**Background**

Drilling contractors still screw drill pipe together and apart with hand-held tongs and chains, beside the well, where most hand injuries happen. They want an iron roughneck: a machine on the drill floor that swings to the well, spins the pipe and gives the last torque. We build rig equipment to order, about 40 of these a year, mostly one per rig. We have cutting, bending, welding, machining, painting and test bays. Foundries, forges, heat treaters, moulders and hydraulics dealers are within reach.

**Goals**

- Make up joints to 140 kN·m and break them out at 160 kN·m.
- Take pipe, tool joints and collars from 89 to 244 mm, preferably with no change of parts.
- Spin 127 mm pipe at 60 rpm or more, with at least 2.5 kN·m.
- Reach a well centre 2.7 m from the machine's slewing axis, and swing 80° to either side.
- Work on joints whose faces stand 0.85 to 1.05 m above the floor.
- Go from parked to the pipe within 30 s.

**Constraints**

- Parked, at most 2.9 m long, 1.4 m wide and 2.6 m high, on one footing no more than 750 mm across. It may be bolted through the drill floor.
- No more than 4.5 t, for the rig's crane.
- The rig supplies oil at 21 MPa and 80 L/min, and 24 V DC fused at 10 A. It carries the pipe's weight.
- Mud, hose-down and weather; explosive gas, zone 1.
- Orders come from the driller's cabin over RS-485 or from a box on the machine, which needs an emergency stop.
- If oil or current fails, nothing may drop or swing.
- Works cost no more than €90,000.

**Design reasoning**

**What the floor and the pipe ask for**

Two loads rule this machine. One is 160 kN·m between two pieces of pipe. It can stay inside the wrench, so the arm never feels it. The other is the head's own weight far out on the arm. I allow 2 t for wrench, spinner and frame, centred about 2.7 m out: 2,000 × 9.81 × 2.7 = 53 kN·m. With the arm I take 60 kN·m.

Rails across the floor would carry that easily, but the brief gives me one footing. So I use a slewing column, a carriage that climbs it, and an arm that folds against it. A single pair of swinging links would need to be 1,390 / sin 48° = 1,870 mm long for the travel I want, and the head would sink 620 mm on the way out. Two stages of 940 mm links do better. The inner links stand, the outer ones hang from an elbow, and as the elbow sinks the outer stage lifts the head by the same amount. Each stage is a parallelogram, so the head stays level. A timing link on each side makes the outer stage follow the inner one, and the head keeps its height within about 3 mm. The pipe's axis goes from 1,720 mm to about 3,110 mm.

**Carrying the head**

The column is a 300 × 300 × 12 tube in S355. The lift cylinder stands 355 mm behind its axis, and its push adds to the arm's moment. With pad friction of 0.1 the lift needs about 52 kN, and the column sees 60 + 52 × 0.355 = 78 kN·m. Over a section modulus of 1.22 million mm³ that is 64 MPa. The front and rear pads are 845 mm apart in height, so each takes 93 kN, or 10 MPa on greased bronze. Screwed C45 strips take the wear. The lift's 90 mm bore pushes 134 kN.

The slewing ring takes 60 kN·m. Its inner circle has sixteen M16 screws on 470 mm: 4 × 60 / (16 × 0.47) = 32 kN in the worst one, well under its preload. Twelve M20 floor bolts on 330 mm see up to 61 kN by the same sum. To start the outstretched arm, about 16,000 kg·m², to 12°/s in one second takes 3.4 kN·m. The drive is rated at 5 kN·m, through a 20:1 reducer and a 102:17 gear pair. Pegs end the slew at ±93°.

Because the head hardly rises or falls, the reach cylinder mainly holds the sinking elbow and links: 530 kg × 9.81 × 0.70 m = 3.6 kN·m. They pull its rod out, so only the 80 mm bore less the 40 mm rod counts: 79 kN on a lever of at least 197 mm. That is 15.6 kN·m before losses, and I rate it at 12.

The links are 120 × 100 × 8 box tube. The two pins of a stage are only 130 mm apart on the level when folded, so the links pull and push hard: up to about 90 kN each, 30 MPa in the tube and 22 MPa in the links' own bronze bushes on 50 mm pins. The head's lower pins run in shorter bushes, where about 45 kN on 30 mm of length makes 30 MPa.

**Gripping for 160 kN·m**

Plain clamping jaws come to mind first. On a 168 mm joint the torque needs 160 / 0.084 = 1,900 kN of friction. Even at a friction of 0.6, two jaws must press with 1,590 kN each, which means a 310 mm bore at 21 MPa. A pipe wrench wedges itself instead. Each of my tiers has a fixed curved die and a swinging hook with two flat dies. An 80 mm cylinder gives only the first bite, at least 7 kN·m, and the torque does the rest.

A hook bites one way only, so two tiers could either make up or break out. I stack three, 236 mm apart, with the middle one turned over. Lower and middle break out; middle and upper make up; the same cylinder pushes for both. Its bore is 125 mm, so it pushes 258 kN on a lever of 685 mm at the start and 640 mm after 27°: 177 falling to 165 kN·m.

I estimate 1.8 MN at a hook's pin. On a 90 mm pin that is about 240 MPa in the bushes, so they are case-hardened and ground. Head plates, hooks and links of the wrench are 42CrMo4, bought at 34 HRC, welded with preheat and stress relieved at 560 °C. About 69 mm of head plate remains between the pin's hole and the inner edge, which is one R400 sweep. More depth there would foul the largest joint.

The tiers hang on jointed arms, so that they can shift onto the pipe and follow the thread. Four gas-charged cylinders of 8 kN draw them back.

**Spinning, and what the price decides**

Driven rollers would take every pipe size, but they need several motors or a gear train. With €90,000 to spend I choose one motor, one 5.5:1 reducer and a triplex chain that wraps the pipe between two closing arms. The drive gives 2.7 kN·m, or 3.2 at peak, and turns 127 mm pipe with about the same torque at 71 rpm. The price is range: this length of chain suits 127 to 168 mm, and other sizes need links taken out or added.

The spinner floats ±50 mm on two springs. Each gives 30 N/mm × 78 mm = 2.3 kN at mid travel, together about the spinner's weight. Rollers in mast profiles guide it.

**Making it forty times a year**

At this number no pattern or forging die pays, so the structure is cut plate and sawn tube, welded. Each head side is one 20 mm plate, bent 10° along its upper arm and 30° along its lower one, so that the frame narrows toward the pipe without a seam. The link bosses are turned, welded in and bored in line afterwards. Dies are milled and hardened, and slide in dovetails behind bolted retainers. Cylinders, slewing ring, reducers, chain, valves and bearings are bought.

Oil enters through the column's cap, which is also a manifold, and loops down to the head in two hoses long enough for lift and reach. One valve bank sits on the elbow and one behind the head's back wall. Hoses pass near the link pins, where the arm asks for little extra length. Twenty-two coils at 0.33 A draw 7.3 A, inside the 10 A fuse. Coils, board case and control box are flameproof.

Assembly starts with the ring on its floor flange, then the column. The carriage is lowered over the column before the cap goes on. Arm, head frame, wrench and spinner follow. Side pads come out from outside, under bolted covers. Two plugged holes in the turntable reach the ring's lower screws; with 186° of slew, one hole would miss some of them.

**Against the brief**

- Torque: 177 kN·m at the start of the stroke and 165 at its end, before losses. If seals take 5 %, and the turning tier's two gas cylinders pull back with 8 kN × 0.8 m = 6 kN·m, the end gives only 150. Make-up to 140 is met on force. Break-out at 160 holds for about the first 7° of the 27° and is missed after that: the torque cylinder needs a bore of about 130 mm, which would leave 163 and isn't in the model yet. That is to be tested, with the grip on worn or greasy joints and the neck of the head plates, whose stress has to be worked out first.
- Pipe range: the wrench closes on 89 to 244 mm, though 89 mm takes 68° of the hook's 69°. The spinner misses the wish for no change of parts outside 127 to 168 mm. A question to the buyer: is a change of chain links acceptable for those sizes, or are driven rollers worth their higher price?
- Spin: 71 rpm and 2.7 kN·m rated on 127 mm. The speed is met by calculation. The torque is only 8 % over the 2.5 asked, and isn't sure until the losses in hoses, valves and chain at full flow are worked out; chain slip to be tested.
- Reach: 244 mm pipe seats 81 mm behind the nominal axis, so the worst is 3.03 m. Met. Slew ±93°, met.
- Joint height: both jobs can be done from 0.76 to 1.20 m. Met.
- Time: 7.5 s slew, 8 s reach and 8.4 s lift, 24 s one after another. Met.
- Parked size: about 2.57 × 1.21 × 2.28 m with its own hoses, on a 650 mm flange; the rig's supply lines trail behind it on the floor. Met.
- Mass: I estimate 3.7 to 4.0 t. Met on paper; to be weighed.
- Loss of oil or current: counterbalance valves hold lift and reach, and a spring brake holds the slew. To be tested. The spinner's level slide has to float on the pipe, but left free after a failure, nearly half a tonne could run 150 mm and crush a hand. So two check valves in the head's valve bank lock its cylinder, and only the pressure behind the inlet valve opens them. That pressure needs both oil and current, so the slide locks when either fails. To be tested too.
- Emergency stop: a two-channel relay cuts the coils and the inlet valve dumps the oil. To be tested.
- Supply and orders: spinning takes 200 cm³ × 5.5 × 71 rpm = 78 L/min before leakage, and the coils take 7.3 A if all are on. A section never uses both of its two, so twelve draw 4 A at most and leave 6 A for board, relay, console and sensors. If the motor leaks 5 %, 80 L/min still gives 69 rpm. Cabin and local box share the RS-485 bus. Met.
- Weather and gas: the slewing ring is sealed, a hood covers the elbow's valves, and coils and boxes are flameproof. The slew encoder and the torque's pressure sensor are bought flameproof too, which makes the encoder 70 mm across and 100 mm long. To be tested.
- Cost: not costed, so the €90,000 stays open until bought parts and shop hours are priced, before release. Welded plate, the single-motor chain spinner and the lack of position sensors on lift and reach serve it. Without those sensors, the operator must set the reach for each pipe size by eye.

design.py (build123d, millimetres) builds the pieces and their assembly, and ends with product, the parts list, where each made piece names the folder of its shop programs. Its other words: bodies: what moves as one, the first standing still; joins: how the copies of a body hold; joints: a tree, each at 0 in the pose drawn; stops: copies that meet at the end of a range; loops: pins that close a linkage; couples: gears, screws, belts and cables; springs: their two ends; cables: drawn only; order: each copy with the way it comes from, and how far; show: about six seconds of the product at work; stands: false if it is held, hung or bolted down; mounted: what a wall, door or bench holds; yearly: how many are made in a year; spec: the ratings, loads, sizes and flows of such a product; drives: what moves each axis; tools: tool points with their payload. Part 1 of 4:

FILE: design.py
"""Hydraulic iron roughneck: slewing column, lifting carriage, folding arm, three-tier wrench and chain spinner."""

import math
from collections import defaultdict
from contextlib import contextmanager

from build123d import *


# Plate, fits and pins. The slew axis is the origin, and the head points to -x.
PLATE, THIN_PLATE = 25, 15
RUNNING = 0.05  # off the shaft of a running fit
WELD_GAP = 0.4  # round a spigot that is welded into a cut hole
LEAD_IN = 1
JIG_HOLE = 8  # holds a wide plate on the mill and in the welding jig
PIN = 50
BUSH_D, BUSH_FLANGE, BUSH_LIP = 55, 65, 2.5
RAM_PIN, RAM_BUSH_D, CLAMP_PIN, SLIDE_PIN, TORQUE_PIN = 35, 39, 30, 20, 60
CAP_RIM, CAP_T, CAP_SCREW_OUT = 23, 16, 12
BOSS_D, BOSS_SPIGOT, BOSS_PROUD, PIN_PROUD = 100, 68, 14, 16
KEEPER_T, KEEPER_EDGE, KEEPER_SCREWS = 8, 20, [(-22, -33), (22, -33)]
CIRCLIPS = {20: (19, 1.2, 1.3, 4), 30: (28.6, 1.5, 1.6, 5), 35: (33, 1.5, 1.6, 5.6), 45: (42.5, 1.75, 1.85, 6.7)}  # DIN 471: groove, ring, slot, lug
SPLINES, SPLINE_CORE, SPLINE_D, SPLINE_W, HUB_PLAY, SHAFT_END = 8, 46, 54, 9, 0.04, 45  # ISO 14, 8 x 46 x 54

# Base and slewing ring
BASE_D, BASE_T, TABLE_Z, TABLE_TOP = 650, 40, 96, 136
RING_MODULE, RING_TEETH, PINION_TEETH, RING_H = 6, 102, 17, 54
RING_BORE, RACE_D, OUTER_BOLTS, INNER_BOLTS, RING_BOLTS = 430, 516, 558, 470, 16
RING_SEAT, RING_SEAT_D, PILOT_PLAY = 3, 530, 0.2  # both seats of the ring are faced so deep, which leaves a pilot for it
FLOOR_BOLTS, ACCESS_D = 330, 30
SLEW, STOP_R, STOP_D, STOP_L, STOP_PRESS = 93, 190, 40, 85, 0.07  # three pegs inside the ring end the slew
DRIVE_BEARING, DRIVE_SPIGOT, DRIVE_BOLTS, DRIVE_H = 70, 120, 172, 530
ENCODER_D, ENCODER_H = 70, 100  # flameproof
DRIVE_R = RING_MODULE * (RING_TEETH + PINION_TEETH) / 2
PINION_Z, PINION_W, PINION_BACKLASH = 44, 48, 0.3
SKIRT_D, SKIRT_T, SKIRT_H, SKIRT_GAP = 646, 3, 52, 30
PINION_GUARD_D, PINION_GUARD_GAP = 200, 128

# Column
COLUMN, COLUMN_WALL, COLUMN_TOP, COLUMN_CAP_T = 300, 12, 2100, 40
STRIP_W, STRIP_T, STRIP_X, STRIP_Z, STRIP_TOP = 50, 6, 87, 160, 1750
FACE_STRIP_TOP = 1805  # the front and rear strips carry the arm's moment
CAP_BOLT_X, CAP_BOLT_Z = 97, 2062
NECK_X, NECK_Y, NECK_D, NECK_WALL, NECK_R, NECK_TURN, NECK_LEG = -80, 95, 30, 4, 70, 30, 50  # its end takes a cutting ring, DIN 2353 S30
PORT, PORT_FACE, PORT_SINK, COUPLING_L = 27, 33, 2.5, 62  # ISO 9974-1, M27 x 2: the coupling's soft ring seals on the spot face
LIFT, LIFT_X, LIFT_PIN_Z, SHELF_Z = 670, 355, 200, 445
LIFT_BOLTS = [(x, y) for x in (-50, 50) for y in (-88, 88)]

# Carriage
PAD_PLAY, PAD_L, PAD_H, SIDE_PAD_T, FACE_PAD_L, FACE_PAD_T = 0.5, 220, 100, 40, 250, 15  # the pads are faced to suit their column
SIDE_Y = COLUMN / 2 + STRIP_T + PAD_PLAY + SIDE_PAD_T - PLATE
SIDE_OUT = SIDE_Y + PLATE
CROSS_X, CROSS_H, CROSS_PAD, CROSS_Z = COLUMN / 2 + STRIP_T + PAD_PLAY + FACE_PAD_T, 300, 90, 1170
CARRIAGE_Z, CARRIAGE_TOP = 145, 1345
PAD_Z = (235, 1028)
PAD_SCREWS, PAD_GREASE, PAD_GROOVE = [(0, -28), (0, 28)], [(-STRIP_X, 0), (STRIP_X, 0)], (40, 10, 2)
COVER_T, UPPER_COVER_SCREWS = 12, [(x, z) for x in (-112, 160) for z in (-68, 68)]
LOWER_COVER_SCREWS = [(x, z) for x in (-80, 45, 170) for z in (-68, 68)]
WEB_FROM, WEB_TO, WEB_OUT, WEB_T, RIB_IN, RIB_REACH, GUSSET_Z = -130, 448, 125, 20, 75, 300, 790
SHOULDER, BACK_CORNER, LIFTING_EYE, SHELF_T = (-73, CARRIAGE_TOP), (305, 1115), (-39, 1231), 30
CARRIAGE_FRONT = -195
PIPE_D, PIPE_WALL, PIPE_LIFT, PIPE_PITCH, PIPE_BEND = 14, 2, 27, 29, 45  # the pitch of a twin clamp, DIN 3015-3
PIPE_FROM, PIPE_TO, PIPE_STAGGER = 1060, 1040, 40  # the ends are staggered, so that each nut can be turned

# Arm
LINK, LINK_W, LINK_T, LINK_WALL, LINK_Y, EYE = 940, 120, 100, 8, 285, 80
ELBOW_X, ELBOW_Z, ELBOW_TOP, ELBOW_BOTTOM, ELBOW_DROP = -485, 1660, 470, 210, 300
ELBOW_R, ELBOW_HOLE, ELBOW_HOLE_Z, ELBOW_DECK = 68, 185, -130, 384
REACH = 48
CHEEK_IN = LINK_Y - LINK_T / 2 - BUSH_LIP - 0.5
CHEEK_OUT = LINK_Y + LINK_T / 2 + BUSH_LIP + 0.5
BRACE_D, BRACE_WALL, BRACE_L = 88.9, 6, 2 * LINK_Y - LINK_T
TORSION_D, TORSION_WALL, TORSION_UP, ELBOW_TUBE, ELBOW_WALL = 101.6, 10, 140, 220, 8
CRANK, TIMING_LUG, TIMING_T = (20, 200), (120, -160), 40  # the head keeps its height within 3 mm
LEVER, REACH_ANCHOR, LUG_GAP = (-90, 260), (-255, 1110), 21
BRACE_Z = {"lower inner": 1200, "upper inner": 1230, "lower outer": 1150, "upper outer": 1290}
BATTEN_H, BATTEN_T = 120, 20  # the upper inner links have a flat brace, which leaves room for the lift pipes
DOUBLER_W, DOUBLER_FROM, DOUBLER_TO, DOUBLER_T, LINK_VENT = 80, 55, 205, 2, 150
HEEL_IN, HEEL_TOP, HEEL_TAIL = 23, EYE - THIN_PLATE, 175
BOX_W, BOX_L, BOX_H, BOX_T = 390, 660, 217, 3

# Head frame
HEAD_Y, HEAD_T, HEAD_BEND_X, HEAD_BEND_R, DECK_BEND, CRADLE_BEND = 343, 20, -1135, 60, 10, 30
HEAD_BOTTOM, HEAD_TOP, HEAD_BACK, THROAT_X = 80, 1206, -648, -857
FLOOR_Z, FLOOR_T, DECK_Z, NOSE_X = 248, 20, 1067, -1486
THROAT_SLOPE, THROAT_TOP, THROAT_BOTTOM, LIP_T, LIP_W = 52, 899, 400, 10, 40
HEAD_HOLES = [(-942, 1121, 62), (-812, 1044, 112), (-744, 908, 76), (-735, 390, 78), (-785, 246, 130), (-924, 175, 80), (-1250, 1135, 22)]
BULKHEAD_X, LEDGE_Z, LEDGE_T, HOSE_EYE = -825, 781, 20, (-872, 403, 1121)
INLET_END = 255  # the inner leg is straight for three lengths of its nut
GUARD_Y, GUARD_D, GUARD_WALL, GUARD_R, GUARD_POST, GUARD_SPAN, GUARD_SKEW = 470, 25, 3, 55, -1606, 116, -55
GUARD_TOP, GUARD_RAIL, GUARD_WAIST, GUARD_LOW, GUARD_MID, GUARD_TIP = 1460, 1409, 1073, 760, -1830, -2045

# Wrench. Its places are measured from the pipe's axis, with the hook's side at -y.
# The operator sets the reach by the pipe's size: 89 seats 136 ahead of that axis, 121 seats 87 and 168 seats 20 ahead, 203 seats 28 and 244 seats 81 behind.
PIPE_X, TIER_Z, TIER_PITCH, TIER_GAP, TONG_T, TORQUE_TURN = -1720, 645, 236, 90, 30, 27
TIER_H = TIER_GAP + 2 * TONG_T
HOOK_AT, HOOK_PIN, HOOK_BUSH, HOOK_T, HOOK_BOSS, HOOK_CHEEK_T = (130, -280), 90, 105, 80, 110, 25
HOOK_OPEN, HOOK_TURN, LUG_T = 36, 69, 40  # grips 244 after 5 degrees, 168 after 36 and 89 after 68
HOOK_PIN_TURN = 23  # its grease hole and its screws lie square to the hook's pull
CLAMP_ROD_AT, CLAMP_BASE_AT = (80, -445), (698, -445)
DIE_AT, DIE_R, DIE_BACK, DIE_TEETH, TOOTH, TOOTH_H = (-45, -275), 140, 95, 19, 8, 4  # the opposed dies leave a throat of 270
DOVETAIL, DIE_TONGUE, TONGUE_H, DIE_PLAY = 60, 70, 15, 0.2
VEE_APEX, VEE_WAY, VEE_HALF, VEE_DIE, VEE_R = (9, 63), 256, 45, 84, 30  # as it lies on a joint of 168
FLAT_W, FLAT_TEETH, FLAT_T, FLAT_DOVETAIL, FLAT_TONGUE, FLAT_TONGUE_H, FLAT_FOOT, SEAT_DEEP = 108, 12, 14, 76, 52, 11, 30, 27
SEAT_R, SEAT_PLAY = 13, 0.08
RETAINER_T, RETAINER_BOLTS = 10, [(-88, -232), (-8, -232), (-75, -320), (-8, -320)]
TONG_OUT, POST_AT, POST_D, POST_RIM, TIE_AT, TIE_D = -368, (505, -260), 140, 94, (525, -150), 70
TONG_NECK_RISE, TONG_NECK_R = 8, 400  # the plates' inner edge, which takes the hook pin's pull, sweeps close round the largest joint
TRUNNION_AT, TRUNNION_BUSH_D, TORQUE_LINK_Z, TORQUE_LINK_T, TRUNNION_RIM = (685, -110), 65, 105, 30, 66
TIE_BOLT, TIE_SINK_D, TIE_SINK, POST_BEVEL, DOG_H, DOG_PLAY = 36, 82, 40, 8, 30, 0.05
FLEX_AT, FLEX_L, FLEX_R, FLEX_BUSH, FLEX_LIFT, FLEX_WASHER = (290, -150), 270, 45, 60, 12, 2
# Four centring cylinders hold the tiers' tips, and the torque cylinder draws both tails against a tongue: a free wrench returns to its place
CENTRING, CENTRING_L, CENTRING_IN, CENTRING_OUT, BALL_L = [((256, -330), 4), ((298, -246), 22)], 590, 60, 240, 61
TONGUE_Z, TONGUE_T, TONGUE_PLAY, TORQUE_HEAD = 505, 40, 1, 50

# Spinner
ROD_D, ROD_Y, ROD_Z, ROD_BACK, SLIDE = 40, 225, 1180, -1022, 150
STAND_X, STAND_L, STAND_Z, STAND_TOP, POST_TOP = -1194, 206, 1213, 1233, 1435
SLEEVE_Z, SEAT_Z, FLOAT_DOWN, FLOAT_UP, PEG_Z = 1293, 1490, 50, 50, 1372
SLEEVE_Y = ROD_Y - 1.5
SLIDE_ANCHOR, SLIDE_LUG = -870, -1240
SPRING_D, SPRING_WIRE, SPRING_COILS, SPRING_FREE, SPRING_PEG = 72, 10, 14, 335, 50  # the pair carries the spinner's 4.8 kN at mid travel
MAST_W, MAST_H, MAST_WEB, MAST_INSIDE, MAST_Z = 135.4, 53, 12.7, 89, 1140  # the U profile of combined roller 4.058
ROLLER_D, ROLLER_H, ROLLER_STUB, ROLLER_Z = 88.4, 44, 45, (1200, 1392)
SEAT_SCREWS = [(x, y) for x in (-1298, -1106) for y in (-130, -45, 45, 130)]
CASE_Z, CASE_TOP, CASE_BACK, JAW_H, WALL_T = 1510, 1744, -845, 198, 8
SPIN_Z = (CASE_Z + CASE_TOP) / 2
PIVOT_X, PIVOT_Y, NOSE_AT, NOSE_R, JAW_TURN = -1298, 270, (-492, 30), 90, 19.5
NOSE_INSIDE = 71  # the chain stands proud of it, and alone touches the pipe
SECTOR_MODULE, SECTOR_TEETH = 9, 6
BRACKET_AT, BRACKET_L, BRACKET_W, BRACKET_BASE, BRACKET_H = (-130, -20), 140, 80, 40, 70
BEARING_PRESS, BEARING_SLIDE, IDLER_PLAY = 0.025, 0.02, 0.5  # journal m5, seat H7, and the end play of an idler
BEARING_D, BEARING_BORE, BEARING_W, CAP_D, CAP_H, CAP_SPIGOT, CAP_BOLTS = 80, 40, 28, 140, 55, 90, 116
SPROCKET_X, SPROCKET_TEETH, REDUCER_D, REDUCER_H, REDUCER_BOLTS, MOTOR_H = -1015, 13, 210, 145, 186, 496
CHAIN_PITCH, CHAIN_ROLLER, CHAIN_PLATE, CHAIN_ROW, CHAIN_INSIDE, CHAIN_W = 38.1, 25.4, 33.4, 48.36, 25.4, 146  # ISO 606 24B-3
CHAIN_PIN_L, CHAIN_FASTENER = 150.2, 6.6
IDLER_D, GUIDE_D, GUIDE_BUSH_L, BIGHT_LEAN, SPACER_D, SPACER_WALL, JAW_WEB_T = 84, 66, 60, 13, 57, 5, 20

# Valves and electrics
BANK_SECTION, BANK_W, BANK_DEEP, COIL_L, HEAD_BANK_Z = 50, 130, 110, 45, 440
ARM_BANK_AT, ARM_BANK_SECTIONS, HEAD_BANK_SECTIONS, CASE_AT = (0, -260), 3, 7, (0, 200)
ELBOW_WAY, ELBOW_WAYS, DECK_WAY, DECK_WAYS = (220, 44), [(-150, 0), (150, 0)], (110, 80), [(-1035, -108), (-1035, 108)]  # slots for the hoses
WALL_WAYS, WALL_TOP = [(-136, 560), (136, 560)], 900
BOARD_L, BOARD_W, BOARD_HOLES = 200, 120, [(x, y) for x in (-95, 95) for y in (-55, 55)]


# ---------------------------------------------------------------- sketches and features

X, Y, UP = Vector(1, 0, 0), Vector(0, 1, 0), Vector(0, 0, 1)
ON_FLOOR = (Align.CENTER, Align.CENTER, Align.MIN)


def polar(r, angle, about=(0, 0)):
    return about[0] + r * math.cos(math.radians(angle)), about[1] + r * math.sin(math.radians(angle))


def turned(point, angle, about=(0, 0)):
    """The point, turned anticlockwise about another."""
    return polar(math.dist(point, about), bearing(about, point) + angle, about)


def bearing(a, b):
    return math.degrees(math.atan2(b[1] - a[1], b[0] - a[0]))


def plus(a, b):
    return a[0] + b[0], a[1] + b[1]


def flipped(point):
    return point[0], -point[1], *point[2:]


def circle_of(d, count, start=0):
    return [polar(d / 2, start + 360 * k / count) for k in range(count)]


def trace(corners, closed=True):
    """Lines through corners (x, y), with an arc where one is (x, y, radius)."""
    points, stops = [Vector(c[0], c[1]) for c in corners], []
    for k, (corner, p) in enumerate(zip(corners, points)):
        if len(corner) < 3 or not corner[2]:
            stops.append((p, None, p))
            continue
        back, ahead = (points[k - 1] - p).normalized(), (points[(k + 1) % len(points)] - p).normalized()
        half, r = math.radians(back.get_angle(ahead)) / 2, corner[2]
        stops.append((p + back * (r / math.tan(half)), p + (back + ahead).normalized() * (r / math.sin(half) - r), p + ahead * (r / math.tan(half))))
    edges = []
    for k, (start, middle, end) in enumerate(stops):
        if middle is not None:
            edges.append(Edge.make_three_point_arc(start, middle, end))
        following = stops[(k + 1) % len(stops)][0]
        if (closed or k < len(stops) - 1) and (following - end).length > 1e-6:
            edges.append(Edge.make_line(end, following))
    return edges


def face_of(edges):
    face = Face(Wire(edges))
    return face if face.normal_at().Z > 0 else -face


def outline(*corners):
    return face_of(trace(corners))


def mirrored(*half):
    """An outline that is symmetric about x, from the corners of one half."""
    return outline(*half, *map(flipped, half[::-1]))


def wrapped(*circles):
    """The outline wrapped anticlockwise round circles (x, y, radius); radius 0 is a corner, and a negative one a hollow."""
    spans, edges = [], []
    for a, b in zip(circles, circles[1:] + circles[:1]):
        out = bearing(a, b) - 90 + math.degrees(math.asin((a[2] - b[2]) / math.dist(a[:2], b[:2])))
        spans.append((polar(a[2], out, a), polar(b[2], out, b), out))
    for circle, before, after in zip(circles, spans[-1:] + spans, spans):
        if circle[2]:
            sweep = (after[2] - before[2]) % 360 - 360 * (circle[2] < 0)
            edges.append(Edge.make_three_point_arc(before[1], polar(circle[2], before[2] + sweep / 2, circle), after[0]))
        edges.append(Edge.make_line(after[0], after[1]))
    return face_of(edges)


def band(corners, t):
    """The section of a bent strip: one face runs through the corners, and the metal lies to its left."""
    other = []
    for k, corner in enumerate(corners):
        before = bearing(corners[k - 1], corner) if k else bearing(corner, corners[1])
        turn = (bearing(corner, corners[k + 1]) - before + 180) % 360 - 180 if k < len(corners) - 1 else 0
        radius = corner[2] - math.copysign(t, turn) if len(corner) > 2 else 0
        other.append((*polar(t / math.cos(math.radians(turn / 2)), before + turn / 2 + 90, corner), radius))
    return outline(*corners, *other[::-1])


def spun(*corners):
    """Revolves a half section (radius, z) about z."""
    revolve(Plane.XZ * outline(*corners), Axis.Z)


def holes(d, points, top=None, depth=None):
    """Holes along z: through, or down from a height."""
    with Locations(*[(x, y, 0 if top is None else top - depth / 2) for x, y in points]):
        Cylinder(d / 2, depth or 5000, mode=Mode.SUBTRACT)


def rod(d, start, way, length, mode=Mode.ADD):
    """A round bar, or with SUBTRACT a hole, from a point along a direction."""
    with Locations(Location(Plane(start, z_dir=way))):
        Cylinder(d / 2, length, align=ON_FLOOR, mode=mode)


def block(x0, x1, y0, y1, z0, z1, mode=Mode.ADD):
    with Locations(((x0 + x1) / 2, (y0 + y1) / 2, (z0 + z1) / 2)):
        Box(abs(x1 - x0), abs(y1 - y0), abs(z1 - z0), mode=mode)


def box_section(w, h, wall):
    with BuildSketch() as section:
        RectangleRounded(w, h, 2 * wall)
        RectangleRounded(w - 2 * wall, h - 2 * wall, wall, mode=Mode.SUBTRACT)
    return section.sketch


def pipe_section(d, wall):
    with BuildSketch() as section:
        Circle(d / 2)
        Circle(d / 2 - wall, mode=Mode.SUBTRACT)
    return section.sketch


def bent_pipe(corners, d, wall):
    """Sweeps a tube along corners in the xy plane."""
    path = Wire(trace(corners, closed=False))
    start = Plane(corners[0][:2], z_dir=polar(1, bearing(*corners[:2])))
    sweep(start * pipe_section(d, wall), path)


def tooth_edges(module, teeth, middle, backlash, splined=False):
    """One involute tooth about the origin, anticlockwise from root to root."""
    pitch_r, pressure = module * teeth / 2, math.radians(20)
    base, root, tip = pitch_r * math.cos(pressure), pitch_r - 1.25 * module, pitch_r + module
    involute = lambda r: math.tan(a := math.acos(min(1, base / r))) - a
    half = lambda r: math.degrees((math.pi * module / 2 - backlash) / (2 * pitch_r) + involute(pitch_r) - involute(r))
    radii = [root + (tip - root) * k / 8 for k in range(9)] if splined else [root, pitch_r, tip]
    rise, fall = [polar(r, middle - half(r)) for r in radii], [polar(r, middle + half(r)) for r in radii[::-1]]
    flank = (lambda p: Edge.make_spline([Vector(q) for q in p])) if splined else (lambda p: Edge.make_three_point_arc(*p))
    return [flank(rise), Edge.make_three_point_arc(rise[-1], polar(tip, middle), fall[0]), flank(fall)]


def toothed(module, teeth, first, count, backlash, splined=False):
    """A run of teeth with the root between them; all of them close the wheel."""
    row = [tooth_edges(module, teeth, first + 360 * k / teeth, backlash, splined) for k in range(count)]
    edges = []
    for k, tooth in enumerate(row):
        edges += tooth
        if k < count - 1 or count == teeth:
            between = polar(module * (teeth / 2 - 1.25), first + 360 * (k + 0.5) / teeth)
            edges.append(Edge.make_three_point_arc(tooth[-1] @ 1, between, row[(k + 1) % count][0] @ 0))
    return edges


# ---------------------------------------------------------------- standard parts

SOCKET = {3: 2.5, 6: 5, 8: 6, 10: 8, 12: 10, 16: 14}
HEXAGON = {8: (13, 5.3, 6.8), 10: (16, 6.4, 8.4), 12: (18, 7.5, 10.8), 16: (24, 10, 14.8), 20: (30, 12.5, 18), 36: (55, 22.5, 31)}  # flats, head, nut


def make_cap_screw(d, length):
    r = {3: 2.75, 6: 5, 8: 6.5, 10: 8}.get(d, 0.75 * d)
    with BuildPart() as screw:
        spun((0, -length), (d / 2 - 0.6, -length), (d / 2, 0.6 - length), (d / 2, 0), (r, 0), (r, 0.9 * d), (r - 0.1 * d, d), (0, d))
        with BuildSketch(Plane.XY.offset(d)):
            RegularPolygon(SOCKET[d] / 2, 6, major_radius=False)
        extrude(amount=-0.55 * d, mode=Mode.SUBTRACT)
    return screw.part


def make_hex_bolt(d, length):
    with BuildPart() as bolt:
        with BuildSketch():
            RegularPolygon(HEXAGON[d][0] / 2, 6, major_radius=False)
        extrude(amount=HEXAGON[d][1])
        spun((0, -length), (d / 2 - 0.6, -length), (d / 2, 0.6 - length), (d / 2, 0), (0, 0))
    return bolt.part


def make_nut(d):
    with BuildPart() as nut:
        with BuildSketch():
            RegularPolygon(HEXAGON[d][0] / 2, 6, major_radius=False)
            Circle(d / 2, mode=Mode.SUBTRACT)
        extrude(amount=HEXAGON[d][2])
    return nut.part


def make_sunk_screw(d, length):
    with BuildPart() as screw:
        spun((0, -length), (d / 2 - 0.6, -length), (d / 2, 0.6 - length), (d / 2, -0.62 * d), (1.12 * d, 0), (0, 0))
        with BuildSketch():
            RegularPolygon(d / 3, 6, major_radius=False)
        extrude(amount=-0.44 * d, mode=Mode.SUBTRACT)
    return screw.part


def make_circlip(d):
    groove, t, _, lug = CIRCLIPS[d]
    with BuildPart() as ring:
        with BuildSketch():
            with Locations((0, 0.14 * lug)):
                Circle(groove / 2 + 0.56 * lug)
            with Locations((0, -groove / 2 - lug / 4)):
                Rectangle(2.6 * lug, 1.3 * lug)
                Rectangle(0.9 * lug, 3 * lug, mode=Mode.SUBTRACT)
            Circle(groove / 2, mode=Mode.SUBTRACT)
        extrude(amount=t)
    return ring.part


def make_grease_nipple():
    with BuildPart() as nipple:
        with BuildSketch():
            RegularPolygon(5.5, 6, major_radius=False, rotation=30)
        extrude(amount=3)
        spun((0, -5.5), (4.4, -5.5), (5, -4.9), (5, 3), (3, 3), (2.45, 4.4), (2.45, 5.8), (3.25, 6.8), (3.25, 7.9), (1.6, 10.5), (0, 10.5))
        holes(2, [(0, 0)], 10.5, 0.5)
        with Locations((0, 0, 9.6)):
            Sphere(0.9)
        holes(2.5, [(0, 0)], 3, 8.5)
    return nipple.part


def hexagon(flats, low, high):
    with BuildSketch(Plane.XY.offset(low)) as section:
        RegularPolygon(flats / 2, 6, major_radius=False)
    extrude(section.sketch, high - low)


def make_stud_coupling():
    with BuildPart() as coupling:  # with the hose's nut
        spun((0, -16), (PORT / 2 - 1, -16), (PORT / 2, -15), (PORT / 2, 0), (16, 0), (16, 4), (15, 4), (15, COUPLING_L), (0, COUPLING_L))
        hexagon(32, 4, 16)
        hexagon(36, 22, 46)
        holes(17, [(0, 0)])
    return coupling.part


HOSE_ENDS = {NECK_D: (50, 29, 50, 80), PIPE_D: (27, 20, 24, 50)}  # DIN 2353 S, by the pipe: the nut's flats and length, the ferrule, and how far it reaches past the pipe


def make_hose_end(d, wall):
    flats, nut, ferrule, reach = HOSE_ENDS[d]
    with BuildPart() as end:
        spun((0, 0), (d / 2 + 2, 0), (d / 2 + 2, nut / 2 + 2), (ferrule / 2 - 2, nut / 2 + 2), (ferrule / 2, nut / 2 + 4), (ferrule / 2, reach), (0, reach))
        hexagon(flats, -0.7 * nut, 0.3 * nut)
        holes(d, [(0, 0)], 0, nut)
        holes(d - 2 * wall, [(0, 0)])
    return end.part


def make_flanged_bush(length):
    with BuildPart() as bush:
        spun((PIN / 2, -length), (BUSH_D / 2 - 0.5, -length), (BUSH_D / 2, 1.5 - length), (BUSH_D / 2, 0), (BUSH_FLANGE / 2, 0), (BUSH_FLANGE / 2, BUSH_LIP), (PIN / 2, BUSH_LIP))
    return bush.part


def make_wrapped_bush(bore, d, length):
    r, outer, lead = bore / 2, d / 2, math.tan(math.radians(20))
    with BuildPart() as bush:
        spun((r + 0.4, 0), (outer - lead, 0), (outer, 1), (outer, length - 1), (outer - lead, length), (r + 0.4, length), (r, length - 0.4), (r, 0.4))
        block(-0.05 - 0.004 * d, 0.05 + 0.004 * d, -d, 0, 0, length, Mode.SUBTRACT)  # its joint
    return bush.part


def make_bearing_outer():
    with BuildPart() as ring:
        spun((33, 0), (BEARING_D / 2, 0, 1.1), (BEARING_D / 2, BEARING_W, 1.1), (33, BEARING_W), (33, BEARING_W - 4), (35, BEARING_W - 4), (35, 4), (33, 4))
    return ring.part


def make_bearing_inner():
    with BuildPart() as ring:  # with its rollers
        spun((BEARING_BORE / 2, 0, 1.1), (26, 0), (26, 4.03), (34.97, 4.03), (34.97, BEARING_W - 4.03), (26, BEARING_W - 4.03), (26, BEARING_W), (BEARING_BORE / 2, BEARING_W, 1.1))
    return ring.part


def make_roller_hub():
    r = ROLLER_STUB / 2
    with BuildPart() as hub:  # with the needles, and the cross roller in its nose
        spun((0, -13), (r - 1, -13), (r, -12), (r, 0), (30, 0), (30, 16.03), (33.97, 16.03), (33.97, 33.97), (30, 33.97), (30, ROLLER_H - 3), (0, ROLLER_H - 3))
        rod(20, (-12, 0, ROLLER_H - 10), X, 24)
    return hub.part


def make_roller_ring():
    with BuildPart() as ring:
        spun((30.5, 10), (ROLLER_D / 2, 10, 3), (ROLLER_D / 2, 40, 3), (30.5, 40), (30.5, 34), (34, 34), (34, 16), (30.5, 16))
    return ring.part


def make_mast_profile():
    half, inside = MAST_W / 2, MAST_INSIDE / 2
    with BuildPart() as mast:
        extrude(mirrored((0, -half, 4), (MAST_H, -half, 4), (MAST_H, -inside), (MAST_WEB, -inside, 3)), SEAT_Z - MAST_Z)
    return mast.part


# ---------------------------------------------------------------- cylinders, bought as units

class Ram:
    """A double-acting cylinder along x, with its pins along z and the rear one at the origin. slot: the gap of its forks, or 0 for eyes."""

    def __init__(self, bore, rod_d, tube, pin, closed, stroke, neck, width, slot=0, ports=Y, rear=None, front=None, port_x=None, port_out=None):
        self.bore, self.rod_d, self.tube, self.pin, self.closed, self.stroke = bore, rod_d, tube, pin, closed, stroke
        self.neck, self.width, self.slot, self.ports = neck, width, slot, ports
        self.rear, self.front = neck if rear is None else rear, front or closed - neck - 2
        self.floor = self.rear + bore / 4
        self.piston = bore / 2
        self.port_x = port_x or (self.floor + 6, self.floor + self.piston + stroke - 6)
        self.port_out = port_out or tube / 2 + 12

    def port(self, k):
        """The mouth of the rear (0) or front (1) port."""
        return X * self.port_x[k] + self.ports * self.port_out

    def end(self, x, way, neck):
        with BuildPart(mode=Mode.PRIVATE) as end:
            extrude(Pos(0, 0, -self.width / 2) * wrapped((x, 0, self.pin), (x + way * neck, -way * 0.9 * self.pin, 0), (x + way * neck, way * 0.9 * self.pin, 0)), self.width)
            holes(self.pin, [(x, 0)])
            if self.slot:
                block(x - way * neck, x + way * (neck - 8), -self.tube, self.tube, -self.slot / 2, self.slot / 2, Mode.SUBTRACT)
        return end.part

    def barrel(self, ports=True):
        """Tube, gland and ports, in the builder that calls it."""
        r = self.tube / 2
        revolve(outline((self.rear, 0), (self.rear, r - 3), (self.rear + 3, r), (self.front - 14, r), (self.front - 13, r - 1.5), (self.front - 12, r), (self.front - 2, r),
                        (self.front, r - 2), (self.front, self.rod_d / 2 + 0.05), (gland := self.floor + self.piston + self.stroke, self.rod_d / 2 + 0.05),
                        (gland, self.bore / 2), (self.floor, self.bore / 2), (self.floor, 0)), Axis.X)
        for k in (0, 1) if ports else ():
            rod(26, self.port(k), -self.ports, 12 + (self.tube - self.bore) / 2 - 1)


def make_barrel(ram, ports=True):
    with BuildPart() as barrel:
        ram.barrel(ports)
        add(ram.end(0, 1, ram.rear))
    return barrel.part


def make_piston_rod(ram, end=True):
    with BuildPart() as piston:
        rod(ram.bore - 0.1, (ram.floor, 0, 0), X, ram.piston)
        rod(ram.rod_d, (ram.floor, 0, 0), X, ram.closed - ram.neck - ram.floor)
        if end:
            add(ram.end(ram.closed, -1, ram.neck))
    return piston.part


def make_rod_fork(ram):
    with BuildPart() as fork:
        add(ram.end(ram.closed, -1, ram.neck))
    return fork.part


UPPER_INNER = (ELBOW_X + ELBOW_TOP / 2, ELBOW_Z - LINK)
LOWER_INNER = (ELBOW_X + ELBOW_BOTTOM / 2, ELBOW_Z - ELBOW_DROP - LINK)
UPPER_OUTER = (ELBOW_X - ELBOW_TOP / 2, ELBOW_Z - LINK)
LOWER_OUTER = (ELBOW_X - ELBOW_BOTTOM / 2, ELBOW_Z - ELBOW_DROP - LINK)
LEVER_AT = plus(LOWER_INNER, LEVER)
REACH_CLOSED = math.dist(REACH_ANCHOR, LEVER_AT)
CLAMP_OPEN = math.dist(CLAMP_ROD_AT, CLAMP_BASE_AT)
CLAMP_CLOSED = math.dist(turned(CLAMP_ROD_AT, HOOK_TURN, HOOK_AT), CLAMP_BASE_AT)
TORQUE_CLOSED = math.dist(TRUNNION_AT, flipped(TRUNNION_AT))
JAW_OPEN = 2 * (PIVOT_Y - BRACKET_AT[1])
JAW_CLOSED = 2 * (PIVOT_Y - turned(BRACKET_AT, -JAW_TURN)[1])

LIFT_RAM = Ram(90, 56, 120, RAM_PIN, 1105, LIFT, 55, 60, rear=0, front=925, ports=-Y)
REACH_RAM = Ram(80, 40, 95, RAM_PIN, REACH_CLOSED, math.dist(REACH_ANCHOR, turned(LEVER_AT, REACH, LOWER_INNER)) - REACH_CLOSED, 55, 2 * LUG_GAP - 2, ports=UP)
CLAMP_RAM = Ram(80, 38, 92, CLAMP_PIN, CLAMP_CLOSED, CLAMP_OPEN - CLAMP_CLOSED, 68, 80, LUG_T + 1, ports=UP, rear=52)
TORQUE_RAM = Ram(125, 70, 152, TORQUE_PIN, TORQUE_CLOSED, math.dist(TRUNNION_AT, turned(flipped(TRUNNION_AT), TORQUE_TURN)) - TORQUE_CLOSED, 92, TIER_GAP - 2, rear=-490, ports=-UP, port_x=(-472, -438), port_out=142)
JAW_RAM = Ram(80, 40, 95, RAM_PIN, JAW_CLOSED, JAW_OPEN - JAW_CLOSED, 60, 48, ports=-Y)
SLIDE_RAM = Ram(40, 25, 50, SLIDE_PIN, SLIDE_ANCHOR - SLIDE_LUG, SLIDE, 40, 44, 21, ports=UP)
CENTRING_RAM = Ram(40, 20, 48, 24, CENTRING_L - CENTRING_IN, CENTRING_IN + CENTRING_OUT, 36, 20, front=410)
LIFT_TOP = LIFT_PIN_Z + LIFT_RAM.closed


def make_lift_barrel():
    ram, flange = LIFT_RAM, LIFT_TOP - SHELF_Z
    with BuildPart() as barrel:
        ram.barrel()
        with BuildSketch(Plane.YZ.offset(flange)):
            RectangleRounded(140, 216, 15)
            Circle(ram.tube / 2 - 5, mode=Mode.SUBTRACT)
            with Locations(*LIFT_BOLTS):
                Circle(8, mode=Mode.SUBTRACT)
        extrude(amount=30)
    return barrel.part


def make_torque_barrel():
    ram = TORQUE_RAM
    with BuildPart() as barrel:
        ram.barrel()
        with BuildSketch(Plane.YZ):
            RectangleRounded(184, 2 * TORQUE_LINK_Z - 1, 40)
            Circle(ram.tube / 2 - 5, mode=Mode.SUBTRACT)
        extrude(amount=45, both=True)
        for way in (UP, -UP):  # trunnions
            rod(TORQUE_PIN - RUNNING, way * (TORQUE_LINK_Z - 5), way, 5 + TORQUE_LINK_T)
        with BuildSketch(Plane.YZ.offset(ram.rear + 90)):  # collar of the end cap
            Circle(ram.tube / 2 + 5)
            Circle(ram.tube / 2 - 5, mode=Mode.SUBTRACT)
        extrude(amount=-70)
        # Both hoses come to a block under the end cap, and a transfer pipe leads from it to the rod's side.
        gland, under = ram.floor + ram.piston + ram.stroke, ram.tube / 2 + 14
        with BuildSketch(Plane.YZ.offset(ram.rear + 3)):
            add(outline((-48, 0), (-48, 12 - ram.port_out, 10), (48, 12 - ram.port_out, 10), (48, 0)))
            Circle(ram.tube / 2 - 5, mode=Mode.SUBTRACT)
        extrude(amount=64)
        rod(18, (ram.rear + 60, 0, -under), X, gland - ram.rear - 70)
        block(gland - 24, gland + 6, -15, 15, -under - 12, 4 - ram.tube / 2)
    return barrel.part


def make_ball_sleeve():
    r, half = CENTRING_RAM.pin / 2 - 0.05, CENTRING_RAM.width / 2 + 0.05
    side = [(8.25, BALL_L / 2), (16, BALL_L / 2), (16, half), (r, half)]
    with BuildPart() as sleeve:
        spun(*side, *map(flipped, side[::-1]))
    return sleeve.part


# ---------------------------------------------------------------- pins and bosses

def cap_screws(d):
    return [(-d / 2 - CAP_SCREW_OUT, 0), (d / 2 + CAP_SCREW_OUT, 0)]


def around(centres, pattern):
    return [plus(c, p) for c in centres for p in pattern]


def grease_seats(points, top):
    """Seats for nipples in a plate, drilled through."""
    holes(10, points, top, 12)
    holes(9, points)


def grease_way(top, outlet, way=Y):
    """A nipple's seat in the pin's end, and drillings to the gap between the bushes."""
    holes(10, [(0, 0)], top, 12)
    holes(9, [(0, 0)], top, top - outlet + 6)
    rod(5, (0, 0, outlet), way, PIN, Mode.SUBTRACT)


def make_capped_pin(d, length, outlet, way=Y, head=CAP_T):
    r, rim = (d - RUNNING) / 2, d / 2 + CAP_RIM
    with BuildPart() as pin:
        spun((0, -length), (r - 1.5, -length), (r, 3 - length), (r, 0), (rim, 0), (rim, head - 2), (rim - 2, head), (0, head))
        holes(9, cap_screws(d))
        holes(14, cap_screws(d), head, head - CAP_T + 9)
        grease_way(head, outlet, way)
    return pin.part


def make_keeper_pin(length, outlet):
    r = (PIN - RUNNING) / 2
    with BuildPart() as pin:
        spun((0, -length), (r - 1.5, -length), (r, 3 - length), (r, PIN_PROUD - 1.5), (r - 1.5, PIN_PROUD), (0, PIN_PROUD))
        block(-PIN, PIN, -PIN, 0.2 - KEEPER_EDGE, -0.2, KEEPER_T + 0.2, Mode.SUBTRACT)
        grease_way(PIN_PROUD, outlet)
    return pin.part


def make_clip_pin(d, grip):
    r, (groove, _, slot, _) = (d - RUNNING) / 2, CIRCLIPS[d]
    clip, end = -grip - 0.3, -grip - 0.3 - slot - 4
    with BuildPart() as pin:
        spun((0, end), (r - 1, end), (r, end + 1), (r, clip - slot), (groove / 2, clip - slot), (groove / 2, clip), (r, clip), (r, 0), (d / 2 + 5, 0), (d / 2 + 5, 3), (d / 2 + 4, 4), (0, 4))
    return pin.part


def make_elbow_pin():
    return make_capped_pin(PIN, CHEEK_OUT - CHEEK_IN + 2 * PLATE, LINK_Y - CHEEK_OUT - PLATE)


def make_hook_pin():
    return make_capped_pin(HOOK_PIN, TIER_H, -TIER_H / 2, X)


def make_torque_pin():
    return make_capped_pin(TORQUE_PIN, TIER_H, -TIER_H / 2, X, TORQUE_HEAD)  # its head meets the stop tongue


def make_spinner_pin():
    return make_capped_pin(PIN, CASE_TOP - CASE_Z - 1, SPIN_Z + 15 - CASE_TOP)


PIN_FACE = CHEEK_OUT + PLATE + BOSS_PROUD


def make_link_pin():
    return make_keeper_pin(PIN_FACE - SIDE_Y, LINK_Y - PIN_FACE)


def make_heel_pin():
    return make_keeper_pin(2 * (HEEL_IN + PLATE), -HEEL_IN - PLATE)


def make_arm_ram_pin():
    return make_clip_pin(RAM_PIN, 2 * (LUG_GAP + PLATE))


def make_lift_pin():
    return make_clip_pin(RAM_PIN, LIFT_RAM.width + 2 + 2 * PLATE)


def make_clamp_pin():
    return make_clip_pin(CLAMP_PIN, CLAMP_RAM.width)


def make_slide_pin():
    return make_clip_pin(SLIDE_PIN, SLIDE_RAM.width)


def make_keeper():
    with BuildPart() as keeper:
        extrude(outline((-35, -47, 10), (35, -47, 10), (35, -KEEPER_EDGE, 3), (-35, -KEEPER_EDGE, 3)), KEEPER_T)
        holes(9, KEEPER_SCREWS)
    return keeper.part


def make_boss(collar, keeper):
    r, spigot = PIN / 2, BOSS_SPIGOT / 2
    with BuildPart() as boss:
        spun((r, LEAD_IN - PLATE), (r + LEAD_IN, -PLATE), (spigot - 1, -PLATE), (spigot, 1 - PLATE), (spigot, 0), (BOSS_D / 2, 0),
             (BOSS_D / 2, collar - 1.5), (BOSS_D / 2 - 1.5, collar), (r + LEAD_IN, collar), (r, collar - LEAD_IN))
        if keeper:
            holes(8, KEEPER_SCREWS)
    return boss.part


# ---------------------------------------------------------------- base and column

DRIVE_AT = polar(DRIVE_R, DRIVE_BEARING)
OUTER_RING_BOLTS, INNER_RING_BOLTS = circle_of(OUTER_BOLTS, RING_BOLTS, 180 / RING_BOLTS), circle_of(INNER_BOLTS, RING_BOLTS, 180 / RING_BOLTS)
DRIVE_SCREWS = around([DRIVE_AT], circle_of(DRIVE_BOLTS, 6, 30))
BOLT_SINK, RING_Z = 17, BASE_T - RING_SEAT
RACE_TOP = TABLE_Z + RING_SEAT - RING_Z
FLOOR_STOPS = [polar(STOP_R, side * (SLEW + 2 * math.degrees(math.asin(STOP_D / 2 / STOP_R)))) for side in (-1, 1)]
ACCESS_HOLES = [OUTER_RING_BOLTS[4], OUTER_RING_BOLTS[12]]
RACE_GREASE, TEETH_GREASE = circle_of(INNER_BOLTS, 2, 90), polar(RING_MODULE * RING_TEETH / 2, 40)
LIFT_LUG_Y = LIFT_RAM.width / 2 + 1


def make_floor_flange():
    with BuildPart() as flange:
        extrude(pipe_section(BASE_D, (BASE_D - 200) / 2), BASE_T)
        extrude(Pos(0, 0, RING_Z) * pipe_section(RACE_D - PILOT_PLAY + 200, 100), RING_SEAT, mode=Mode.SUBTRACT)
        holes(16, OUTER_RING_BOLTS)
        holes(20, circle_of(FLOOR_BOLTS, 12))  # M20, bolted from under the drill floor
        holes(STOP_D, FLOOR_STOPS)
        holes(JIG_HOLE, circle_of(250, 4, 45))
    return flange.part


def make_stop_peg():
    r = (STOP_D + STOP_PRESS) / 2
    with BuildPart() as peg:
        spun((0, 0), (r - 1, 0), (r, 3), (r, STOP_L - 3), (r - 1, STOP_L), (0, STOP_L))
    return peg.part


def make_access_plug():
    r = ACCESS_D / 2 + 0.04
    with BuildPart() as plug:
        spun((0, -12), (r - 1, -12), (r, -10), (r, 0), (r + 3, 0), (r + 3, 3, 2), (0, 3))
    return plug.part


def make_slewing_gear():
    with BuildPart() as ring:
        extrude(face_of(toothed(RING_MODULE, RING_TEETH, DRIVE_BEARING + 180 / RING_TEETH, RING_TEETH, 0.2)), RING_H)
        holes(RACE_D, [(0, 0)])
        revolve(Plane.XZ * outline((RACE_D / 2 - 1, RACE_TOP / 2 - 10), (RACE_D / 2 + 9, RACE_TOP / 2), (RACE_D / 2 - 1, RACE_TOP / 2 + 10)), Axis.Z, mode=Mode.SUBTRACT)
        holes(17.5, OUTER_RING_BOLTS)
        holes(26, OUTER_RING_BOLTS, RING_H, BOLT_SINK)
    return ring.part


def make_slewing_race():
    r, top, balls = RACE_D / 2 - 0.05, RACE_TOP, RACE_TOP / 2
    with BuildPart() as ring:  # with its balls
        spun((RING_BORE / 2, top - RING_H), (r, top - RING_H), (r, balls - 9), (r + 9, balls), (r, balls + 9), (r, top), (RING_BORE / 2, top))
        holes(16, INNER_RING_BOLTS, top, 36)
        holes(6, RACE_GREASE, top, top - balls)
    return ring.part


def make_turntable():
    t = TABLE_TOP - TABLE_Z
    with BuildPart() as table:
        with BuildSketch():
            Circle(BASE_D / 2)
            add(mirrored((250, -130), (445, -80, 25)))
            add(wrapped((0, 0, 200), (*DRIVE_AT, 108)))
        extrude(amount=t)
        holes(150, [(0, 0)])
        holes(8, circle_of(220, 4))  # they drain the column
        extrude(pipe_section(RING_SEAT_D, (RING_SEAT_D - RING_BORE + PILOT_PLAY) / 2), RING_SEAT, mode=Mode.SUBTRACT)
        holes(DRIVE_SPIGOT, [DRIVE_AT])
        holes(STOP_D, [(STOP_R, 0)])
        holes(ACCESS_D, ACCESS_HOLES)  # slewing brings each of the ring's outer screws under one of them
        grease_seats([*RACE_GREASE, TEETH_GREASE], t)
        holes(12, DRIVE_SCREWS, t, 30)
        holes(17.5, INNER_RING_BOLTS)
        holes(26, INNER_RING_BOLTS, t, BOLT_SINK)
    return table.part


def rolled_skirt(d, gap):
    with BuildSketch(Plane.XZ) as wall:
        with Locations(((d - SKIRT_T) / 2, SKIRT_H / 2)):
            Rectangle(SKIRT_T, SKIRT_H)
    revolve(wall.sketch, Axis.Z, 360 - gap)


def make_gear_skirt():
    with BuildPart() as skirt:
        rolled_skirt(SKIRT_D, SKIRT_GAP)
    return skirt.part


def make_pinion_guard():
    with BuildPart() as guard:
        rolled_skirt(PINION_GUARD_D, PINION_GUARD_GAP)
    return guard.part


def strip_screws(top):
    return [top - 35 - 250 * k for k in range(7)]


def make_column():
    with BuildPart() as column:
        extrude(box_section(COLUMN, COLUMN, COLUMN_WALL), COLUMN_TOP - TABLE_TOP)
        for x in (-1, 1):
            for z in strip_screws(STRIP_TOP):
                rod(6, (x * STRIP_X, -COLUMN, z - TABLE_TOP), Y, 2 * COLUMN, Mode.SUBTRACT)
            for z in strip_screws(FACE_STRIP_TOP):
                rod(6, (-COLUMN, x * STRIP_X, z - TABLE_TOP), X, 2 * COLUMN, Mode.SUBTRACT)
            rod(17.5, (x * CAP_BOLT_X, -COLUMN, CAP_BOLT_Z - TABLE_TOP), Y, 2 * COLUMN, Mode.SUBTRACT)
    return column.part


def strip_body(top):
    block(-STRIP_W / 2, STRIP_W / 2, 0, top - STRIP_Z, 0, STRIP_T)
    with Locations(*[(0, z - STRIP_Z, STRIP_T) for z in strip_screws(top)]):
        CounterSinkHole(3.3, 6.9, counter_sink_angle=90)


def make_wear_strip():
    with BuildPart() as strip:
        strip_body(STRIP_TOP)
    return strip.part


def make_face_strip():
    with BuildPart() as strip:
        strip_body(FACE_STRIP_TOP)
    return strip.part


def make_lift_lug():
    drop = TABLE_TOP - LIFT_PIN_Z
    with BuildPart() as lug:
        extrude(wrapped((0, 0, 52), (-75, drop, 0), (75, drop, 0)), PLATE)
        holes(RAM_PIN, [(0, 0)])
    return lug.part


def make_column_cap():
    z = COLUMN_CAP_T / 2
    with BuildPart() as cap:  # it is the inlet manifold too
        with BuildSketch():
            RectangleRounded(COLUMN, COLUMN, 2 * COLUMN_WALL)
        extrude(amount=COLUMN_CAP_T)
        for y in (-NECK_Y, NECK_Y):
            rod(20, (COLUMN / 2, y, z), -X, COLUMN / 2 - NECK_X + 20, Mode.SUBTRACT)
            rod(PORT, (COLUMN / 2, y, z), -X, 30, Mode.SUBTRACT)
            rod(PORT_FACE, (COLUMN / 2, y, z), -X, PORT_SINK, Mode.SUBTRACT)
        holes(18, [(NECK_X, -NECK_Y), (NECK_X, NECK_Y)], COLUMN_CAP_T, z)
    return cap.part


def make_cap_tab():
    with BuildPart() as tab:
        extrude(outline((-122, 38), (-122, -30, 15), (122, -30, 15), (122, 38)), 20)
        holes(16, [(-CAP_BOLT_X, 0), (CAP_BOLT_X, 0)])
    return tab.part


GOOSENECK = [(0, 0), (0, NECK_LEG + NECK_R, NECK_R), (2 * NECK_R, NECK_LEG + NECK_R, NECK_R), (2 * NECK_R, 0)]


def make_gooseneck():
    with BuildPart() as neck:
        bent_pipe(GOOSENECK, NECK_D, NECK_WALL)
    return neck.part


def make_slew_drive():
    with BuildPart() as case:  # reducer, brake, motor, valve block and encoder
        spun((30.1, -20), (DRIVE_SPIGOT / 2 - 0.03, -20), (DRIVE_SPIGOT / 2 - 0.03, 0), (100, 0), (100, 20), (66, 20), (66, 90), (73, 100), (73, 230), (68, 235), (68, 300), (0, 300),
             (0, 60), (40.1, 60), (40.1, 19.9), (30.1, 19.9))
        with BuildSketch(Plane.XY.offset(300)):
            RectangleRounded(105, 105, 20)
        extrude(amount=DRIVE_H - ENCODER_H - 300)
        rod(ENCODER_D, (0, 0, DRIVE_H - ENCODER_H), UP, ENCODER_H)
        block(50, 120, -30, 30, 320, 420)
        holes(13.5, circle_of(DRIVE_BOLTS, 6, 30), 20, 20)
    return case.part


def shaft_splines(low, high):
    with BuildSketch(Plane.XY.offset(low)) as splines:
        with PolarLocations(SPLINE_D / 4, SPLINES):
            Rectangle(SPLINE_D / 2, SPLINE_W)
        Circle(SPLINE_CORE / 2)
        Circle(SPLINE_D / 2, mode=Mode.INTERSECT)
    extrude(splines.sketch, high - low)


def make_slew_shaft():
    r, (groove, _, slot, _) = SHAFT_END / 2, CIRCLIPS[SHAFT_END]
    seat = PINION_Z - TABLE_TOP
    with BuildPart() as shaft:
        spun((0, seat - 7), (r, seat - 7), (r, seat - slot - 0.1), (groove / 2, seat - slot - 0.1), (groove / 2, seat - 0.1), (r, seat - 0.1), (r, seat + PINION_W), (30, seat + PINION_W),
             (30, 20), (40, 20), (40, 59.9), (0, 59.9))
        shaft_splines(seat, seat + PINION_W)
    return shaft.part


def broach_corners():
    """The eight slots of a hub, joined inside its bore."""
    half, tip, root = SPLINE_W / 2 + HUB_PLAY, SPLINE_D / 2 + 0.3, SPLINE_CORE / 2 - 3
    return [turned(p, 360 * k / SPLINES) for k in range(SPLINES) for p in ((root, -half), (tip, -half), (tip, half), (root, half))]


def splined_bore():
    holes(SPLINE_CORE + HUB_PLAY, [(0, 0)])
    extrude(outline(*broach_corners()), 500, both=True, mode=Mode.SUBTRACT)


def make_slew_pinion():
    with BuildPart() as pinion:
        with BuildSketch() as teeth:
            add(face_of(toothed(RING_MODULE, PINION_TEETH, 0, PINION_TEETH, PINION_BACKLASH, splined=True)))
            fillet([v for v in teeth.vertices() if Vector(v).length < RING_MODULE * (PINION_TEETH / 2 - 1.2)], 3)
        extrude(amount=PINION_W)
        splined_bore()
    return pinion.part


# ---------------------------------------------------------------- carriage

FORK_LEAN = bearing(LOWER_INNER, UPPER_INNER) - 90
FORK_SPAN = math.dist(LOWER_INNER, UPPER_INNER)


def on_fork(behind, along):
    """A place measured from the line of the two link pins."""
    return plus(LOWER_INNER, turned((behind, along), FORK_LEAN))


def make_carriage_side():
    with BuildPart() as side:
        extrude(outline((-410, CARRIAGE_Z, 15), (235, CARRIAGE_Z, 15), (235, 716, 80), (BACK_CORNER[0], 852, 80), (*BACK_CORNER, 30), (*SHOULDER, 60), (CARRIAGE_FRONT, CARRIAGE_TOP, 15), (CARRIAGE_FRONT, 850, 40),
                        (-315, 770, 65), (-315, 485, 25), (-445, 485, 65), (-445, 330, 65)), PLATE)
        with BuildSketch():
            with Locations(*[(0, z) for z in PAD_Z]):
                RectangleRounded(PAD_L + 0.6, PAD_H + 0.6, 5)
        extrude(amount=PLATE, mode=Mode.SUBTRACT)
        holes(BOSS_SPIGOT + WELD_GAP, [LOWER_INNER, UPPER_INNER])
        holes(12, around([(0, PAD_Z[0])], LOWER_COVER_SCREWS) + around([(0, PAD_Z[1])], UPPER_COVER_SCREWS))
    return side.part


def make_cross_plate():
    with BuildPart() as plate:
        block(-SIDE_Y, SIDE_Y, -CROSS_PAD, CROSS_H - CROSS_PAD, 0, PLATE)
        holes(13.5, PAD_SCREWS)
        grease_seats(PAD_GREASE, PLATE)
    return plate.part


def make_face_pad():
    with BuildPart() as pad:
        Box(FACE_PAD_L, PAD_H, FACE_PAD_T, align=ON_FLOOR)
        holes(12, PAD_SCREWS)
        holes(6, PAD_GREASE)
        with BuildSketch():
            with Locations(*PAD_GREASE):
                SlotOverall(*PAD_GROOVE[:2])
        extrude(amount=PAD_GROOVE[2], mode=Mode.SUBTRACT)
    return pad.part


def make_side_pad():
    with BuildPart() as pad:
        with BuildSketch():
            RectangleRounded(PAD_L, PAD_H, 6)
        extrude(amount=SIDE_PAD_T)
    return pad.part


def make_upper_pad_cover():
    with BuildPart() as cover:
        extrude(mirrored((-132, -86, 12), (180, -86, 12)), COVER_T)
        holes(13.5, UPPER_COVER_SCREWS)
    return cover.part


def make_lower_pad_cover():
    with BuildPart() as cover:
        extrude(outline((-127, -88, 20), (228, -88, 12), (228, 88, 12), (-98, 88, 15), (-127, 20, 30)), COVER_T)
        holes(13.5, LOWER_COVER_SCREWS)
    return cover.part

def make_fork_plate():
    with BuildPart() as plate:
        extrude(wrapped((*UPPER_INNER, 58), (*LOWER_INNER, 58), (*on_fork(-10, WEB_FROM + 25), 0), (*on_fork(WEB_OUT, WEB_FROM), 0), (*on_fork(WEB_OUT, WEB_TO), 0),
                        (-104, GUSSET_Z, 0), (-180, GUSSET_Z, 0)), PLATE)
        holes(BOSS_SPIGOT + WELD_GAP, [LOWER_INNER, UPPER_INNER])
    return plate.part


def make_fork_web():
    with BuildPart() as web:
        block(WEB_FROM, WEB_TO, SIDE_OUT, CHEEK_OUT, 0, WEB_T)
    return web.part


def make_fork_rib():
    face = CHEEK_OUT + PLATE
    with BuildPart() as rib:
        extrude(outline((-55, face), (WEB_OUT, face), (WEB_OUT, SIDE_OUT), (RIB_REACH, SIDE_OUT), (RIB_REACH, SIDE_OUT + 15), (WEB_OUT + 15, face + 32, 20), (-55, face + 32, 12)), THIN_PLATE)
    return rib.part


def make_fork_gusset():
    with BuildPart() as gusset:
        extrude(outline((-180, SIDE_OUT), (4, SIDE_OUT), (4, SIDE_OUT + 15), (-95, 378, 15), (-180, 378, 10)), THIN_PLATE)
    return gusset.part


def make_outer_boss():
    return make_boss(BOSS_PROUD, keeper=True)


def make_inner_boss():
    return make_boss(CHEEK_IN - SIDE_OUT, keeper=False)


def make_lift_shelf():
    r = LIFT_RAM.tube / 2 + 2
    with BuildPart() as shelf:
        extrude(mirrored((CROSS_X - LIFT_X, -SIDE_Y), (235 - LIFT_X, -SIDE_Y), (75, -125, 15), (75, -r), (-r, -r, r)), SHELF_T)
        holes(17.5, LIFT_BOLTS)
    return shelf.part


def make_shelf_gusset():
    with BuildPart() as gusset:
        extrude(outline((0, 0), (0, -200), (20, -200), (200, -20), (200, 0)), THIN_PLATE)
    return gusset.part


def make_reach_lug():
    root = -CROSS_X - PLATE - REACH_ANCHOR[0]
    with BuildPart() as lug:
        extrude(wrapped((0, 0, 40), (root, -42, 0), (root, CROSS_Z - REACH_ANCHOR[1], 0)), PLATE)
        holes(RAM_PIN, [(0, 0)])
    return lug.part


def make_lifting_eye():
    with BuildPart() as eye:
        extrude(wrapped((0, 38, 32), (-50, 0, 0), (50, 0, 0)), 20)
        holes(30, [(0, 38)])
    return eye.part


BACK_SLOPE = bearing(SHOULDER, BACK_CORNER)


def pipe_run(k):
    """The inner (0) or outer (1) pipe: up the carriage's front edge, over its slanted top and down its back."""
    lift, drop = PIPE_LIFT + k * PIPE_PITCH, k * PIPE_STAGGER
    shoulder = polar(lift / math.cos(math.radians(BACK_SLOPE / 2)), 90 + BACK_SLOPE / 2, SHOULDER)
    back = polar(lift / math.cos(math.radians(45 + BACK_SLOPE / 2)), 45 + BACK_SLOPE / 2, BACK_CORNER)
    return [(CARRIAGE_FRONT - lift, PIPE_FROM - drop), (CARRIAGE_FRONT - lift, shoulder[1], PIPE_BEND), (*shoulder, PIPE_BEND), (*back, PIPE_BEND), (back[0], PIPE_TO - drop)]


def make_lift_pipe():
    with BuildPart() as pipe:
        bent_pipe(pipe_run(0), PIPE_D, PIPE_WALL)
    return pipe.part


def make_outer_lift_pipe():
    with BuildPart() as pipe:
        bent_pipe(pipe_run(1), PIPE_D, PIPE_WALL)
    return pipe.part


def make_pipe_clamp():
    with BuildPart() as clamp:
        block(-15, 15, 0, PIPE_LIFT + PIPE_PITCH + 12, -12, 12)
        for y in (PIPE_LIFT, PIPE_LIFT + PIPE_PITCH):
            rod(PIPE_D, (-20, y, 0), X, 40, Mode.SUBTRACT)
            block(-20, 20, y - PIPE_D / 2, y + PIPE_D / 2, 0, 20, Mode.SUBTRACT)
    return clamp.part


# ---------------------------------------------------------------- arm

ELBOW_PINS = [(-ELBOW_TOP / 2, 0), (-ELBOW_BOTTOM / 2, -ELBOW_DROP), (ELBOW_BOTTOM / 2, -ELBOW_DROP), (ELBOW_TOP / 2, 0)]
CRANK_AT, TIMING_AT = plus((LOWER_INNER[0], LOWER_INNER[1] + LINK), CRANK), plus((UPPER_OUTER[0], ELBOW_Z), TIMING_LUG)
TIMING_L = math.dist(CRANK_AT, TIMING_AT)
BOX_Z = ELBOW_Z + ELBOW_R + THIN_PLATE
BOX_SCREWS_Y = (-260, 260)
CASE_GLANDS = range(-75, 76, 30)
CASE_FEET, LID_SCREWS = [(x, y) for x in (-160, 160) for y in (-55, 55)], [(x, y) for x in (-141, 141) for y in (-76, 76)]
CASE_H, CASE_BOSS, BOARD_AT, RELAY_AT, RELAY_SCREWS = 120, 14, (22, 0), (-112, 0), [(0, -56), (0, 56)]
CASE_BOSSES = around([BOARD_AT], BOARD_HOLES) + around([RELAY_AT], RELAY_SCREWS)


def bank_screws(sections):
    return [(x, y) for x in (-45, 45) for y in (-15, BANK_SECTION * (sections + 1) + 15)]


def make_link_tube():
    with BuildPart() as tube:
        extrude(box_section(LINK_W, LINK_T, LINK_WALL), LINK - 2 * EYE)
        for z in (LINK_VENT, LINK - LINK_VENT):
            rod(9, (0, -LINK_T, z - EYE), Y, 2 * LINK_T, Mode.SUBTRACT)
    return tube.part


def make_link_doubler():
    half = DOUBLER_W / 2
    with BuildPart() as doubler:  # it laps the seam between a link's tube and its eye
        extrude(outline((-half, DOUBLER_FROM, 10), (half, DOUBLER_FROM, 10), (half, DOUBLER_TO, 10), (-half, DOUBLER_TO, 10)), DOUBLER_T)
        holes(9, [(0, LINK_VENT)])
    return doubler.part


def make_link_eye():
    with BuildPart() as eye:
        extrude(wrapped((0, 0, LINK_W / 2), (LINK_W / 2, EYE, 0), (-LINK_W / 2, EYE, 0)), LINK_T)
        holes(BUSH_D, [(0, 0)])
    return eye.part


def make_link_brace():
    with BuildPart() as brace:
        extrude(pipe_section(BRACE_D, BRACE_WALL), BRACE_L)
    return brace.part


def make_link_batten():
    with BuildPart() as batten:
        Box(BRACE_L, BATTEN_H, BATTEN_T, align=ON_FLOOR)
    return batten.part


def make_torsion_tube():
    with BuildPart() as tube:
        extrude(pipe_section(TORSION_D, TORSION_WALL), BRACE_L)
    return tube.part


def make_reach_lever():
    with BuildPart() as lever:
        extrude(wrapped((0, TORSION_UP, 75), (*LEVER, 42)), PLATE)
        holes(TORSION_D + WELD_GAP, [(0, TORSION_UP)])
        holes(RAM_PIN, [LEVER])
    return lever.part
